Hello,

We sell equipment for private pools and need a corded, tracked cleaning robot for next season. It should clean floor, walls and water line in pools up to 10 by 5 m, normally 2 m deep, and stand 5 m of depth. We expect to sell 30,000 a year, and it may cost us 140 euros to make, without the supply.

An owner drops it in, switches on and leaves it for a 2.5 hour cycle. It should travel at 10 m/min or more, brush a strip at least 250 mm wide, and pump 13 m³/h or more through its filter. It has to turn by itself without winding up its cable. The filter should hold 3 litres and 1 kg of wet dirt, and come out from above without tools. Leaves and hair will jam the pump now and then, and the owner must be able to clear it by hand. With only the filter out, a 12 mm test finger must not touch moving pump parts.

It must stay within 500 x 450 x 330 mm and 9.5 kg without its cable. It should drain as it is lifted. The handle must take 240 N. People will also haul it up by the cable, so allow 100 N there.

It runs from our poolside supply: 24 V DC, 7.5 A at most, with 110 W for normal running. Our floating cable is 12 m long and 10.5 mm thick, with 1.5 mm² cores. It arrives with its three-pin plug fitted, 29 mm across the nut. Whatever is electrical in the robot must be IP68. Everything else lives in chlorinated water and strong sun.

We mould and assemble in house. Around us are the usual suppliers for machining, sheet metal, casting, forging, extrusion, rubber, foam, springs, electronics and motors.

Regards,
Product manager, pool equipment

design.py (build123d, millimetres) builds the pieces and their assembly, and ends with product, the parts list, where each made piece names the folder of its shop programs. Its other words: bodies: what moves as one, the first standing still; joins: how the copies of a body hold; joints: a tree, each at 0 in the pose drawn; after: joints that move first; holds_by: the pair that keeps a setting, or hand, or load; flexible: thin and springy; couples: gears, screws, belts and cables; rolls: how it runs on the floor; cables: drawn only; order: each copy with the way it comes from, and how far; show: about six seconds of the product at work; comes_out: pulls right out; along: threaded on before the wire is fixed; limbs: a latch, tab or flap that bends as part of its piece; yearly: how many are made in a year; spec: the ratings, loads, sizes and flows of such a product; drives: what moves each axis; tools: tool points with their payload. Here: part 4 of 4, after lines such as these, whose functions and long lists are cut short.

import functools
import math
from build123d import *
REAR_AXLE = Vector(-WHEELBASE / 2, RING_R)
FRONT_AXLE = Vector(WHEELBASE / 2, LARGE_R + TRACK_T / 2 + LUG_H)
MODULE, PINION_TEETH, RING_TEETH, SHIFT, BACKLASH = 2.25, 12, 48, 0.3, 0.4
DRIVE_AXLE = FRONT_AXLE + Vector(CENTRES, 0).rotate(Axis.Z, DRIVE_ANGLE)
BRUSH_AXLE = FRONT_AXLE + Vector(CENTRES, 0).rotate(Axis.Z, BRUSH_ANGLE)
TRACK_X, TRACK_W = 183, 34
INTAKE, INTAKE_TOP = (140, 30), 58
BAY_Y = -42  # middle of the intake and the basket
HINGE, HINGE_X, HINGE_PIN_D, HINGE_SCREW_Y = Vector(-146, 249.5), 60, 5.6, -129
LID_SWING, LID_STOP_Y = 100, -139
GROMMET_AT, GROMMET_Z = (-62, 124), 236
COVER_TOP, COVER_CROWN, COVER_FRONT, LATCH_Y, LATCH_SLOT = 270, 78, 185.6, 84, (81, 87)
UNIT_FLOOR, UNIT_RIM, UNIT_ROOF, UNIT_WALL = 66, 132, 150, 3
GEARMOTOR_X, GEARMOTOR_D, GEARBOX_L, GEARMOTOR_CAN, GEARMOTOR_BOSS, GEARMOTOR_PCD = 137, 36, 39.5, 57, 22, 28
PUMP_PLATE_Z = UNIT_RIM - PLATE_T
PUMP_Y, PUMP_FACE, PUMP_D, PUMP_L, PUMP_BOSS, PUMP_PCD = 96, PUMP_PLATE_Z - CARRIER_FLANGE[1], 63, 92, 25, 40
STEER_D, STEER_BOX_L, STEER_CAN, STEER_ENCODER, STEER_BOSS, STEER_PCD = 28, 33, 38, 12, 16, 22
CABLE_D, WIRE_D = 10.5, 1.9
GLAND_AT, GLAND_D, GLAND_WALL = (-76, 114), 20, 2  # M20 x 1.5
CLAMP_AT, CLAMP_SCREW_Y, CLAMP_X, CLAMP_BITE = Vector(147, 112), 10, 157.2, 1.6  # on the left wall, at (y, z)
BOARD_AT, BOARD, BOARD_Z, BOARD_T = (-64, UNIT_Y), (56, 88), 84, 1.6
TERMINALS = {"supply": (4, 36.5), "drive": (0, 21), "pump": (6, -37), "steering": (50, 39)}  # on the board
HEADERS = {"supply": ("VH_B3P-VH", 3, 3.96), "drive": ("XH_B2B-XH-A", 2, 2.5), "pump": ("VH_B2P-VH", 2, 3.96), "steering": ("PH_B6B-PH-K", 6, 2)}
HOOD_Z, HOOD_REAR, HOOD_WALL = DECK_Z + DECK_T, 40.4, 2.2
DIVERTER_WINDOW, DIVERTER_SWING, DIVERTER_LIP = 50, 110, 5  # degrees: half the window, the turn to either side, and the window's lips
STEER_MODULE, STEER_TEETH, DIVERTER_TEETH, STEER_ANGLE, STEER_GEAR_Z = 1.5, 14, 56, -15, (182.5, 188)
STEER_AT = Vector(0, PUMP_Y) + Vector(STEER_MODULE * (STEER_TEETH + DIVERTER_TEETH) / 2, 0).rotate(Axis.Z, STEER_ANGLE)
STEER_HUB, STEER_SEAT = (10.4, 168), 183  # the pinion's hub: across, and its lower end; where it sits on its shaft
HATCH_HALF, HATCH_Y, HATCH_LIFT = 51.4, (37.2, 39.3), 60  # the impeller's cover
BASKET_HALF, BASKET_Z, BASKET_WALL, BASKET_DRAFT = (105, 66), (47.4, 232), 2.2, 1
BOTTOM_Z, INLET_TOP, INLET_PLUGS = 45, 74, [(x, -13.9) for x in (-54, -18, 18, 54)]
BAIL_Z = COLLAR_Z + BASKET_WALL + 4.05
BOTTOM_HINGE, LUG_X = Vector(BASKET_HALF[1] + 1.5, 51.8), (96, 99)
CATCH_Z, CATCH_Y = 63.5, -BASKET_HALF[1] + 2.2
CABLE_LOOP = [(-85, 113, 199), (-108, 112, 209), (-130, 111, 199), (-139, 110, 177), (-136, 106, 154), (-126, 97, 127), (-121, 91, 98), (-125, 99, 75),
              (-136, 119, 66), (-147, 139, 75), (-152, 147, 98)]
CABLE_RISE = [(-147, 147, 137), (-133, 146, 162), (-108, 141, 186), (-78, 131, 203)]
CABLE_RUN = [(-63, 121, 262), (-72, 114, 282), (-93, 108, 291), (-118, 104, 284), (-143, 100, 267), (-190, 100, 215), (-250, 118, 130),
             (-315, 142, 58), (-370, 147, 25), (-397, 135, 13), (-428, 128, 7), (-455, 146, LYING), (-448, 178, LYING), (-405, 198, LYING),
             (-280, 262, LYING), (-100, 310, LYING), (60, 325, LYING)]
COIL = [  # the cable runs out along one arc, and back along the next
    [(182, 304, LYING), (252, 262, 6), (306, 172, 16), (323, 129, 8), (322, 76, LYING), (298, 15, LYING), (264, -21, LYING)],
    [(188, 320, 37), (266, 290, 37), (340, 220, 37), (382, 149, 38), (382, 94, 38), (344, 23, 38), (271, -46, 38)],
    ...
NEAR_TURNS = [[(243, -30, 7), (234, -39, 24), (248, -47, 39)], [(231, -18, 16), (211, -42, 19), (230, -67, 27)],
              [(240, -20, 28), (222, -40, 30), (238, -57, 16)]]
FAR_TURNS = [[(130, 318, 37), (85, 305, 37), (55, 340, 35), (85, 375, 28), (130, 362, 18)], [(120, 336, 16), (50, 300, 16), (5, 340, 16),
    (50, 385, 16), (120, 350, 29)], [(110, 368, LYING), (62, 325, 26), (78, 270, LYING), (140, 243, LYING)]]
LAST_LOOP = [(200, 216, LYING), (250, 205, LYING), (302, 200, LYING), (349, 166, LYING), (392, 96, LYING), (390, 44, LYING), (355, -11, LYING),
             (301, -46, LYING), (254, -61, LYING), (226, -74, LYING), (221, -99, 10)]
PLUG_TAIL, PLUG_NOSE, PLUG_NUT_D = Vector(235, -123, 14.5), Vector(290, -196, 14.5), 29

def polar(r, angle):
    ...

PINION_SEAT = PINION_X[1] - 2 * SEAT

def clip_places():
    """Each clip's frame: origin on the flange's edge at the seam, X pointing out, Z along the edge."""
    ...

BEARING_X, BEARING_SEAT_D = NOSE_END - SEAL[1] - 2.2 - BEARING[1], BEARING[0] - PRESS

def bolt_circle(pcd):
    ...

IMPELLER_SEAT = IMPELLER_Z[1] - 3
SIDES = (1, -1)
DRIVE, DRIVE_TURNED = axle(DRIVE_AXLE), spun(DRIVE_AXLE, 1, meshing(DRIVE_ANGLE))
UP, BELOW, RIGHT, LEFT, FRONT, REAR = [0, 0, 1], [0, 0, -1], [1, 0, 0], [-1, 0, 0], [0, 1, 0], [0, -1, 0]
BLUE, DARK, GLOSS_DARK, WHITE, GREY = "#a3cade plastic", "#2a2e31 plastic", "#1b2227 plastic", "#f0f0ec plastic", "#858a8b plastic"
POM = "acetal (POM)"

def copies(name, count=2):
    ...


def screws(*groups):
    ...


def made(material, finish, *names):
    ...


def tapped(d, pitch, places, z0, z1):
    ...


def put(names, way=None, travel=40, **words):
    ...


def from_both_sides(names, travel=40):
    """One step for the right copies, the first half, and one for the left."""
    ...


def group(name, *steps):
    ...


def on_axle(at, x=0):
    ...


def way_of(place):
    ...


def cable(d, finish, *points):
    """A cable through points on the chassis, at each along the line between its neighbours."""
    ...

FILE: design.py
def coil():
    """The loops of cable that lie beside the robot."""
    return [point for out, near, back, far in zip(COIL[::2], NEAR_TURNS, COIL[1::2], FAR_TURNS) for point in (*out, *near, *back[::-1], *far)]


def motor_leads(terminal, colours, route):
    """Two wires from the outer pins of a header on the board; route gives each one's points, by its side."""
    x, y = BOARD_AT[0] + TERMINALS[terminal][0], BOARD_AT[1] + TERMINALS[terminal][1]
    _, pins, pitch = HEADERS[terminal]
    return [cable(WIRE_D, colour, *[(x + s * (pins - 1) * pitch / 2, y, BOARD_Z + z) for z in (BOARD_T, 18)], *route(s)) for s, colour in zip(SIDES, colours)]


def to_gland(s):
    x, y = GLAND_AT[0] + 1.98 * s, GLAND_AT[1]
    return [(-50 + 2 * s, 143, 121), (-30, 142 + 2 * s, 124), (-8, 143 + 2 * s, 118), (-4, 143 + 2 * s, 106), (-22, 139 + 2 * s, 102), (-42, 128 + 2 * s, 103),
            (-52, 108, 104 + 2 * s), (-64, 96, 106 + 2 * s), (x - 4, 100, 113), (x, y, UNIT_ROOF - 20), (x, y, UNIT_ROOF - 8)]


def to_gearmotor(s):
    end, y = GEARMOTOR_X - GEARBOX_L - GEARMOTOR_CAN - 2, DRIVE_AXLE.X + s * 0.33 * GEARMOTOR_D
    return [(-52, 134 + 2 * s, 113 + s), (-20, 137 + 2 * s, 110), (12, y + 5 - 5 * s + 4, DRIVE_AXLE.Y + 3), (end - 8, y, DRIVE_AXLE.Y),
            (end, y, DRIVE_AXLE.Y)]


def to_pump(s):
    """They are taped to the motor, and go down with it into its well."""
    x, y = polar(PUMP_D / 2 + 1.8, 238 + 5 * s)
    end, terminal = PUMP_FACE - PUMP_L, s * 0.33 * PUMP_D
    return [(-66 + 2 * s, 72 - s, 118), (-82 + 2 * s, 86, 124), (-86 + 2 * s, 108, 122), (-76, 126 - 2 * s, 119), (-58, 122 - 2 * s, 118), (-52 - 2 * s, 98, 118),
            (-46 - 2 * s, 76 + s, 116), (x - 9, PUMP_Y + y - 2, 106), (x, PUMP_Y + y, 84), (x, PUMP_Y + y, 60),
            *[(share * x, PUMP_Y + share * y, end + z) for share, z in ((1, 10), (1, 2.5), (0.94, -2.4), (0.78, -4.5))],
            (0.75 * terminal, PUMP_Y - 11, end - 4.5), (terminal, PUMP_Y - 1.5, end - 3.4)]


def steering_ribbon():
    """Six cores, for the steering motor and its encoder. It is taped to the motor too."""
    x, y = BOARD_AT[0] + TERMINALS["steering"][0], BOARD_AT[1] + TERMINALS["steering"][1]
    side, end = STEER_AT.Y + STEER_D / 2 + 1, PUMP_PLATE_Z - STEER_BOX_L - STEER_CAN - STEER_ENCODER
    return cable(1.2, "grey plastic", (x, y, BOARD_Z + BOARD_T), (x, y, BOARD_Z + 9), (6, 148, 104), (30, 151, 116), (58, 150, 122), (84, 132, 123),
                 (84, 108, 120), (70, 104, 116), (STEER_AT.X + 4, side + 3, 106), (STEER_AT.X, side, 86), (STEER_AT.X, side, end + 12),
                 (STEER_AT.X, side - 2.5, end + 6))


LID_LATCH, BOTTOM_CATCH, BASKET_LIFT = -4, 5, 200
STEER_TURN = DIVERTER_SWING * DIVERTER_TEETH / STEER_TEETH
GEARMOTOR = "planetary gear motor 36 mm, 24 V, 110 rpm, 1.5 N m, 1 A, with a 42 mm stainless shaft"
PUMP_MOTOR = "brushed DC motor 63 x 92, 24 V, 2800 rpm, 0.2 N m, 3.2 A, with a 130 C thermal protector and a stainless shaft"
STEER_MOTOR = "planetary gear motor 28 mm, 24 V, 60 rpm, 0.6 N m, 0.35 A, with an encoder and a 53 mm stainless shaft"
SEAL_KIND = "pressure type (2.5 bar at 3000 rpm), twin lip, NBR, with a 316 stainless spring"
CABLE_GLAND = "cable gland M20 x 1.5, cable 7 to 13 mm, nylon, IP68"
CABLE_PLUG = "circular cable plug, 3 pins, 30 V, 10 A, IP67, with coupling nut and strain relief"

product = {
    "name": "Tracked pool cleaning robot",
    "yearly": 30000,
    "pieces": {
        **made("ASA", GLOSS_DARK, "Chassis", "Side panel"),
        **made("ASA", BLUE, "Band", "Lid", "Handle"),
        **made("ASA", DARK, "Shell", "Louvre panel", "Top cover", "Grip", "Duct plate", "Pocket cover", "Impeller shroud", "Manifold",
               "Impeller cover", "Side outlet"),
        **made(POM, WHITE, "Drive pinion", "Brush pinion", "Wheel bush", "Roller bush", "Brush bush", "Diverter", "Steering pinion"),
        **made(POM, "#b9bbba plastic", "Roller adapter", "Brush drive end", "Brush idle end"),
        **made(POM, DARK, "Large wheel", "Small wheel", "Wheel disc", "Brush holder", "Hinge block"),
        **made("PP-GF30", "black plastic", "Motor housing", "Motor cover", "Drive cap", "Impeller", "Housing clip", "Cable clamp"),
        **made("PP", WHITE, "Basket frame", "Basket bottom", "Bail"),
        **made("PP", "black plastic", "Long filter frame", "Short filter frame"),
        **made("fabric", WHITE, "Long filter mesh", "Short filter mesh"),  # woven polyester mesh
        **made("PVC", WHITE, "Rear tube", "Brush tube"),
        **made("TPU", GREY, "Track"),
        **made("TPE", "#777878 plastic", "Rear brush skin", "Active brush skin"),
        **made("rubber EPDM", "black rubber", "Drain flap", "Suction strip", "Inlet flap"),
        **made("foam", "#f8f7f3 plastic", "Foam ring", "Float", "Front float", "Nose float"),  # the rings are PVA sponge, the floats closed-cell polypropylene
        **made("stainless steel 316", "stainless steel", "Ballast", "Gearmotor plate", "Pump plate"),
        **made("stainless steel 304", "stainless steel", "Basket spring"),
        **made("brass CW617N", "nickel", "Seal carrier"),
        **made("FR4", "green", "Control board"),
        "Gearmotor": {"bought": GEARMOTOR, "material": "steel", "finish": "zinc steel", "grams": 397,
                      "threads": tapped(3, 0.5, bolt_circle(GEARMOTOR_PCD), 0, -7)},
        "Gearmotor shaft": {"bought": GEARMOTOR, "material": "stainless steel 316", "finish": "stainless steel", "grams": 18,
                            "threads": tapped(4, 0.7, [(0, 0)], PINION_SEAT - GEARMOTOR_X, PINION_SEAT - GEARMOTOR_X - 10)},
        "Pump motor": {"bought": PUMP_MOTOR, "material": "steel", "finish": "zinc steel", "grams": 1150,
                       "threads": tapped(4, 0.7, bolt_circle(PUMP_PCD), 0, -9)},
        "Pump shaft": {"bought": PUMP_MOTOR, "material": "stainless steel 316", "finish": "stainless steel", "grams": 23,
                       "threads": tapped(4, 0.7, [(0, 0)], IMPELLER_SEAT - PUMP_FACE, IMPELLER_SEAT - PUMP_FACE - 10)},
        "Steering motor": {"bought": STEER_MOTOR, "material": "steel", "finish": "zinc steel", "grams": 180,
                           "threads": tapped(3, 0.5, bolt_circle(STEER_PCD), 0, -5)},
        "Steering shaft": {"bought": STEER_MOTOR, "material": "stainless steel 316", "finish": "stainless steel", "grams": 12,
                           "threads": tapped(3, 0.5, [(0, 0)], STEER_SEAT - PUMP_PLATE_Z, STEER_SEAT - PUMP_PLATE_Z - 10)},
        "Bearing outer ring": {"bought": "BEARING 688"},
        "Bearing inner ring": {"bought": "BEARING 688"},
        "Shaft seal": {"bought": f"rotary shaft seal 8 x 22 x 7, {SEAL_KIND}", "material": "rubber NBR", "finish": "black rubber", "grams": 5.1},
        "Steering seal": {"bought": f"rotary shaft seal 6 x 16 x 7, {SEAL_KIND}", "material": "rubber NBR", "finish": "black rubber", "grams": 2.7},
        "Carrier O-ring": {"bought": "ORING 26x2.5", "material": "rubber NBR"},
        "Cap O-ring": {"bought": "ORING 42x2.5", "material": "rubber NBR"},
        "Housing O-ring": {"bought": "O-ring 172 x 3, NBR 50", "material": "rubber NBR", "finish": "black rubber", "grams": 4.8},
        "Cable gland": {"bought": CABLE_GLAND, "material": "PA6", "finish": "black plastic", "grams": 12.8,
                        "threads": [{"male": True, "d": GLAND_D, "pitch": 1.5, "from": [0, 0, 1], "to": [0, 0, -8]}]},
        "Gland sealing ring": {"bought": "flat sealing washer 20.2 x 25 x 1, NBR", "material": "rubber NBR", "finish": "black rubber", "grams": 0.3},
        "Gland locknut": {"bought": "locknut M20 x 1.5, nylon", "material": "PA6", "finish": "black plastic", "grams": 2,
                          "threads": tapped(GLAND_D, 1.5, [(0, 0)], 0, -6)},
        "Grommet": {"bought": "split rubber grommet, 30 mm hole, 2 mm panel, 10.5 mm cable", "material": "rubber EPDM", "finish": "black rubber",
                    "grams": 5, "flexible": True},
        "Plug": {"bought": CABLE_PLUG, "material": "PA6", "finish": "black plastic", "grams": 32},
        "Plug nut": {"bought": CABLE_PLUG, "material": "PA6", "finish": "#232323 plastic", "grams": 6},
        "Plug pin": {"bought": CABLE_PLUG, "material": "brass", "finish": "nickel", "grams": 0.3},
        **{name: {"bought": size, "material": "stainless steel 316", "finish": "stainless steel"} for name, size in
           {"Screw": "TAPPING 4.2x16", "Grip screw": "TAPPING 4.2x13", "Thread-locked pump screw": "ISO7045 M4x12, thread lock",
            "Shaft screw": "ISO7045 M4x10, thread lock", "Gearmotor screw": "ISO7045 M3x8, thread lock", "Cross pin": "ISO2338 3x18",
            "Steering motor screw": "ISO7045 M3x6, thread lock", "Steering pinion screw": "ISO7045 M3x8, thread lock"}.items()},
        **{name: {"bought": "grooved pin 3 x 8, round head, stainless, ISO 8746", "material": "stainless steel 316", "finish": "stainless steel",
                  "grams": 0.62} for name in ("Bail pin", "Hinge pin")},
    },
    "bodies": {
        "chassis": ["Chassis-1"],
        "pinion": ["Gearmotor shaft-1", "Drive pinion-1", "Bearing inner ring-1", "Shaft screw-1", "Cross pin-1"],
        "right wheel": ["Large wheel-1"],
        "left wheel": ["Large wheel-2"],
        "roller": ["Rear tube-1", "Rear brush skin-1", *copies("Foam ring"), *copies("Roller adapter"), *copies("Small wheel"),
                   *screws("small wheel")],
        "brush": ["Brush tube-1", "Active brush skin-1", "Brush drive end-1", "Brush idle end-1", "Brush pinion-1", *screws("brush pinion")],
        "impeller": ["Pump shaft-1", "Impeller-1", "Shaft screw-2"],
        "steering": ["Steering shaft-1", "Steering pinion-1", "Steering pinion screw-1"],
        "diverter": ["Diverter-1"],
        "impeller cover": ["Impeller cover-1"],
        "lid": ["Lid-1", "Louvre panel-1", "Duct plate-1", *screws("louvre", "duct")],
        "basket": ["Basket frame-1", *[name for size in ("Long", "Short") for part in ("frame", "mesh") for name in copies(f"{size} filter {part}")]],
        "bail": ["Bail-1", *copies("Bail pin")],
        "bottom": ["Basket bottom-1", "Inlet flap-1", *copies("Hinge pin")],
    },
    "joins": [
        ["Drain flap-1", "Chassis-1", "snap"], ["Suction strip-1", "Chassis-1", "snap"], ["Inlet flap-1", "Basket bottom-1", "snap"],
        ["Grommet-1", "Top cover-1", "snap"],
        *[[name, "Chassis-1", "snap"] for name in copies("Side panel") + copies("Roller bush")],
        *[[name, "Chassis-1", "press"] for name in copies("Basket spring", 4)],
        *[[f"Brush bush-{k}", f"Brush holder-{k}", "press"] for k in (1, 2)],
        ["Rear brush skin-1", "Rear tube-1", "press"], ["Active brush skin-1", "Brush tube-1", "press"],
        *[[name, "Rear brush skin-1", "press"] for name in copies("Foam ring")],
        *[[name, "Motor cover-1", "snap"] for name in copies("Housing clip", 14)],
        ["Bearing outer ring-1", "Drive cap-1", "press"], ["Bearing inner ring-1", "Gearmotor shaft-1", "press"],
        ["Shaft seal-1", "Drive cap-1", "press"], ["Shaft seal-2", "Seal carrier-1", "press"], ["Shaft seal-3", "Seal carrier-1", "press"],
        ["Steering seal-1", "Motor cover-1", "press"], ["Cross pin-1", "Gearmotor shaft-1", "press"],
        *[[f"{size} filter frame-{k}", other, how] for size in ("Long", "Short") for k in (1, 2)
          for other, how in ((f"{size} filter mesh-{k}", "overmould"), ("Basket frame-1", "snap"))],
        *[[name, "Bail-1", "press"] for name in copies("Bail pin")], *[[name, "Basket bottom-1", "press"] for name in copies("Hinge pin")],
        *[[name, "Plug-1", "press"] for name in copies("Plug pin", 3)],  # the plug is bought with its pins moulded in
    ],
    "joints": [
        {"name": "pinion", "type": "hinge", "on": "chassis", "moves": "pinion", "at": on_axle(DRIVE_AXLE, BEARING_X), "axis": LEFT},
        {"name": "right wheel", "type": "hinge", "on": "chassis", "moves": "right wheel", "at": on_axle(FRONT_AXLE, TRACK_X), "axis": LEFT},
        {"name": "left wheel", "type": "hinge", "on": "chassis", "moves": "left wheel", "at": on_axle(FRONT_AXLE, -TRACK_X), "axis": LEFT},
        {"name": "roller", "type": "hinge", "on": "chassis", "moves": "roller", "at": on_axle(REAR_AXLE), "axis": LEFT},
        {"name": "brush", "type": "hinge", "on": "chassis", "moves": "brush", "at": on_axle(BRUSH_AXLE), "axis": LEFT},
        {"name": "impeller", "type": "hinge", "on": "chassis", "moves": "impeller", "at": [0, PUMP_Y, PUMP_FACE], "axis": UP},
        {"name": "steering", "type": "hinge", "on": "chassis", "moves": "steering", "at": [STEER_AT.X, STEER_AT.Y, PUMP_PLATE_Z], "axis": UP,
         "range": [-STEER_TURN, STEER_TURN]},
        {"name": "diverter", "type": "hinge", "on": "chassis", "moves": "diverter", "at": [0, PUMP_Y, HOOD_Z], "axis": UP},
        {"name": "impeller cover", "type": "slide", "on": "chassis", "moves": "impeller cover", "at": [0, HATCH_Y[0], HOOD_Z], "axis": UP,
         "range": [0, HATCH_LIFT], "comes_out": True, "holds_by": "hand", "after": {"latch": LID_LATCH, "lid": LID_SWING}},
        {"name": "lid", "type": "hinge", "on": "chassis", "moves": "lid", "at": on_axle(HINGE), "axis": RIGHT, "range": [0, LID_SWING],
         "after": {"latch": LID_LATCH}},
        {"name": "basket", "type": "slide", "on": "chassis", "moves": "basket", "at": [0, BAY_Y, INTAKE_TOP], "axis": UP, "range": [0, BASKET_LIFT],
         "comes_out": True, "holds_by": "hand", "after": {"latch": LID_LATCH, "lid": LID_SWING}},
        {"name": "bail", "type": "hinge", "on": "basket", "moves": "bail", "at": [0, BAY_Y, BAIL_Z], "axis": REAR, "range": [0, 180],
         "holds_by": "hand", "after": {"latch": LID_LATCH, "lid": LID_SWING}},
        {"name": "bottom", "type": "hinge", "on": "basket", "moves": "bottom", "at": [0, BAY_Y + BOTTOM_HINGE.X, BOTTOM_HINGE.Y], "axis": RIGHT,
         "range": [0, 90], "holds_by": ["Basket bottom-1", "Basket frame-1"],
         "after": {"latch": LID_LATCH, "lid": LID_SWING, "basket": BASKET_LIFT, "catch": BOTTOM_CATCH}},
    ],

    "limbs": [
        {"name": "latch", "of": "Lid-1", "box": [[-10, LATCH_Y - 1, 255], [10, LATCH_SLOT[1] + 2, 289]], "at": [0, LATCH_Y + 1, 289], "axis": RIGHT,
         "range": [LID_LATCH, 0]},
        {"name": "catch", "of": "Basket bottom-1", "box": [[-12, CATCH_Y - 3, BASKET_Z[0]], [12, CATCH_Y + 0.2, CATCH_Z + 11]],
         "at": [0, BAY_Y + CATCH_Y - 1, BASKET_Z[0]], "axis": RIGHT, "range": [0, BOTTOM_CATCH]},
    ],
    "couples": [
        {"follows": "right wheel", "drive": "pinion", "ratio": PINION_TEETH / RING_TEETH, "between": ["Large wheel-1", "Drive pinion-1"]},
        {"follows": "brush", "drive": "right wheel", "ratio": RING_TEETH / PINION_TEETH, "between": ["Brush pinion-1", "Large wheel-1"]},
        {"follows": "roller", "drive": "right wheel", "between": ["Small wheel-1", "Large wheel-1"], "belt": "Track-1"},
        {"follows": "left wheel", "drive": "roller", "between": ["Large wheel-2", "Small wheel-2"], "belt": "Track-2"},
        {"follows": "diverter", "drive": "steering", "ratio": -STEER_TEETH / DIVERTER_TEETH, "between": ["Diverter-1", "Steering pinion-1"]},
    ],
    "rolls": {"along": FRONT, "wheels": [["roller", name] for name in copies("Foam ring")], "driven_by": "roller"},
    # Tracks: 12 m a minute, and 87 N of pull. The bridge's current limit sets the peak.
    # Pump: 15 cubic metres an hour against 6 kPa, for 0.17 N m. Its suction and the louvres' jet press the robot down with 15 N.
    # The motor's 18 W of loss reach the water through the seal carrier, on heat-sink paste, and its can stays near 60 C.
    "drives": [
        {"joint": "pinion", "by": ["Gearmotor-1", "Gearmotor shaft-1"], "rated": 1.5, "peak": 2.2, "speed": 660},
        {"joint": "impeller", "by": ["Pump motor-1", "Pump shaft-1"], "rated": 0.2, "peak": 0.4, "speed": 16800},
        {"joint": "steering", "by": ["Steering motor-1", "Steering shaft-1"], "rated": 0.2, "peak": 0.2, "speed": 300},  # held to this by its bridge
    ],
    "tools": [{"on": "Basket bottom-1", "at": [0, BAY_Y, INLET_TOP], "payload_kg": 1}],
    # Supply: 24 V DC, 7.5 A at most, from the poolside unit, whose switch is the stop and which trips on overload, through two of the plug's pins
    # and the floating cable to header J1. The cable's cores are 1.5 mm2, and lose 1.2 V.
    # The cable's end is potted in the gland. From there it loops down to the clamp on the chassis, which takes its pull, and runs freely up
    # through the grommet. Inside the unit the leads have loops, by which they are plugged in with the cover raised.
    # 24 V rail, 4.4 A behind a 6.3 A fuse and a TVS diode:
    #   gearmotor, 1 A (1.5 A limit), from a DRV8870 bridge by J2 and the yellow and white wires;
    #   steering motor, 0.15 A limit, from a second DRV8870 by J4 and the grey ribbon;
    #   pump motor, 3.2 A, from the low-side MOSFET by J3 and the red and black wires. The controller's comparator holds it to 6.4 A as it starts,
    #   while the tracks stand; the motor's thermal protector cuts it off in a jam.
    # 3.3 V rail, 25 mA, from the linear regulator: controller and tilt sensor on the board, and the steering encoder by J4 and the ribbon.
    # A shunt reads the current of the pump and of the gearmotor.
    "cables": [
        cable(CABLE_D, "#2f8fe0 plastic", *[(*GLAND_AT, UNIT_ROOF + z) for z in (-8, 18, 27)], *CABLE_LOOP,
              *[(-CLAMP_X + CABLE_D / 2, CLAMP_AT.X, CLAMP_AT.Y + z) for z in (-4, 4)], *CABLE_RISE, *[(*GROMMET_AT, GROMMET_Z + z) for z in (-6, 8)],
              *CABLE_RUN, *coil(), *LAST_LOOP, PLUG_TAIL, PLUG_TAIL + (PLUG_NOSE - PLUG_TAIL) * 0.2),
        *motor_leads("supply", ("brown plastic", "blue plastic"), to_gland),
        *motor_leads("drive", ("yellow plastic", "white plastic"), to_gearmotor),
        *motor_leads("pump", ("red plastic", "black plastic"), to_pump),
        steering_ribbon(),
    ],
    "order": [
        put("Chassis-1"),
        put("Drain flap-1", REAR, 90), put("Suction strip-1", BELOW), put(copies("Basket spring", 4), UP, 170), put(copies("Ballast"), UP, 170),
        put(screws("ballast"), UP, 170),
        *from_both_sides(copies("Float"), 60), *from_both_sides(copies("Pocket cover")), *from_both_sides(screws("right pocket", "left pocket")),
        group("gearmotor", put(["Gearmotor-1", "Gearmotor shaft-1"]), put("Gearmotor plate-1", RIGHT, 50),
              put(copies("Gearmotor screw", 4), RIGHT, 50)),
        group("cap", put("Drive cap-1"), put(["Bearing outer ring-1", "Bearing inner ring-1"], LEFT), put("Shaft seal-1", RIGHT),
              put("Cap O-ring-1", LEFT)),
        # The room between the carrier's two seals is packed with grease.
        group("carrier", put("Seal carrier-1"), put("Shaft seal-2", UP), put("Shaft seal-3", UP)),
        group("pump motor", put(["Pump motor-1", "Pump shaft-1"]), put("@carrier", UP, 70), put("Pump plate-1", UP, 70),
              put(copies("Thread-locked pump screw", 4), UP, 70), put("Carrier O-ring-1", UP, 50),
              put(["Steering motor-1", "Steering shaft-1"], BELOW, 70), put(copies("Steering motor screw", 4), UP, 70)),
        group("cover", put("Motor cover-1"), put("Steering seal-1", UP), put("Gland sealing ring-1", UP), put("Cable gland-1", UP),
              put("Gland locknut-1", BELOW), put("@pump motor", BELOW, 70), put(screws("pump plate"), BELOW, 120)),
        group("motor unit", put("Motor housing-1"), put("Control board-1", UP, 60), put(screws("board"), UP, 70), put("@gearmotor", RIGHT, 120),
              put("@cap", RIGHT, 50), put(screws("cap"), RIGHT), put("Cross pin-1", way_of(DRIVE_TURNED), 20), put("Housing O-ring-1", UP),
              put("@cover", UP, 110), *[put(name, way_of(place), 50) for name, place in zip(copies("Housing clip", 14), clip_places())],
              put("Impeller-1", UP), put("Shaft screw-2", UP)),
        put("@motor unit", path=[[-26, 0, 0], [0, 0, 170]]), put(screws("unit"), UP, 70), put("Nose float-1", UP, 70),
        put("Cable clamp-1", path=[[4, 0, 0], [0, 0, 90]]), put(screws("clamp"), LEFT, 60),
        put("Impeller shroud-1", UP, 60), put(screws("shroud"), UP, 60), put("Steering pinion-1", UP), put("Steering pinion screw-1", UP),
        put("Diverter-1", UP), put(copies("Side outlet"), UP), put("Manifold-1", UP, 80), put(screws("manifold"), UP, 100), put("Impeller cover-1", UP, 100),
        # Each filter frame is moulded over its mesh, not put on it
        *[group(f"{size} panel {k}", put(f"{size} filter mesh-{k}"), put(f"{size} filter frame-{k}", way, 10)) for size, k, way in (("Long", 1, REAR),
            ("Long", 2, FRONT), ("Short", 1, RIGHT), ("Short", 2, LEFT))],
        group("bottom", put("Basket bottom-1"), put("Inlet flap-1", UP)),
        group("basket", put("Basket frame-1"),
              *[put(f"@{name}", path=[[8 * v for v in way], [0, 0, 180]]) for name, way in (("Long panel 1", FRONT), ("Long panel 2", REAR),
                  ("Short panel 1", LEFT), ("Short panel 2", RIGHT))],
              put("@bottom", BELOW), *from_both_sides(copies("Hinge pin")), put("Bail-1", UP), put("Bail pin-1", FRONT), put("Bail pin-2", REAR)),
        put("@basket", UP, 240),
        group("handle", put("Handle-1"), put("Grip-1", BELOW, 70), put(copies("Grip screw"), BELOW, 70)),
        group("lid", put("Lid-1"), put("Louvre panel-1", BELOW, 60), put(screws("louvre"), BELOW, 60), put("Duct plate-1", BELOW, 70),
              put(screws("duct"), BELOW, 60), put("Hinge block-1", LEFT, 6), put("Hinge block-2", RIGHT, 6)),
        group("upper body", put("Shell-1"), put("Top cover-1", UP, 80), put(screws("top cover"), BELOW, 100), put("@handle", UP, 70),
              put(screws("handle"), BELOW, 100), put("Front float-1", BELOW, 80), put("Band-1", BELOW, 110), put(screws("shell"), BELOW, 130),
              put("@lid", path=[[0, -1.3, 0.37], [0, 0, 80]]), put(screws("hinge"), BELOW, 160)),
        # The plug is passed up through the top cover, and the upper body comes down along the cable.
        put("@upper body", UP, 200), put(screws("body"), BELOW, 150), put("Grommet-1", UP, 70),
        *[group(f"holder {k}", put(f"Brush holder-{k}"), put(f"Brush bush-{k}", way)) for k, way in ((1, LEFT), (2, RIGHT))],
        group("brush", put("Brush tube-1"), put("Active brush skin-1", in_place="wound"), *from_both_sides(["Brush drive end-1", "Brush idle end-1"]),
              put("@holder 1", RIGHT), put("@holder 2", LEFT)),
        put("@brush", BELOW, 90), *from_both_sides(screws("right holder", "left holder"), 60),
        put(["Brush pinion-1", "Drive pinion-1"], RIGHT), put([*screws("brush pinion"), "Shaft screw-1"], RIGHT),
        *from_both_sides(copies("Wheel bush")), *from_both_sides(copies("Large wheel")), *from_both_sides(copies("Wheel disc")),
        *from_both_sides(screws("disc")),
        group("roller", put("Rear tube-1"), put("Rear brush skin-1", in_place="wound"), *from_both_sides(copies("Foam ring"), 60),
              *from_both_sides(copies("Roller adapter")), *from_both_sides(copies("Roller bush"))),
        put("@roller", REAR, 90), *from_both_sides(copies("Small wheel")), *from_both_sides(screws("small wheel")),
        put(copies("Track"), in_place="wound"), *from_both_sides(copies("Side panel"), 60),
        put(["Plug-1", "Plug nut-1", *copies("Plug pin", 3)], UP),
    ],
    "show": [
        {"move": {"pinion": 720, "impeller": 2880}, "seconds": 1.4, "steady": True},
        {"move": {"steering": STEER_TURN, "impeller": 4320}, "seconds": 1.5, "steady": True},
        {"move": {"steering": 0, "pinion": 0, "impeller": 7200}, "seconds": 1.5, "steady": True},
        {"move": {"latch": LID_LATCH}, "seconds": 0.2},
        {"move": {"lid": LID_SWING}, "seconds": 0.8},
        {"move": {"bail": 90}, "seconds": 0.4},
        {"move": {"basket": BASKET_LIFT}, "seconds": 0.8},
        {"move": {"catch": BOTTOM_CATCH}, "seconds": 0.1},
        {"move": {"bottom": 80}, "seconds": 0.5},
    ],
    # Under water the robot weighs about 590 g, a fifth of it on the large wheels, and its buoyancy lies 7 mm above its centre of mass.
    "spec": {"grams": 8130, "volts": 24, "watts": 110, "ip": 68, "depth_m": 5,
             "loads": [{"on": "Handle-1", "newtons": 240, "way": UP, "at": [0, 170, 290]}]},
}
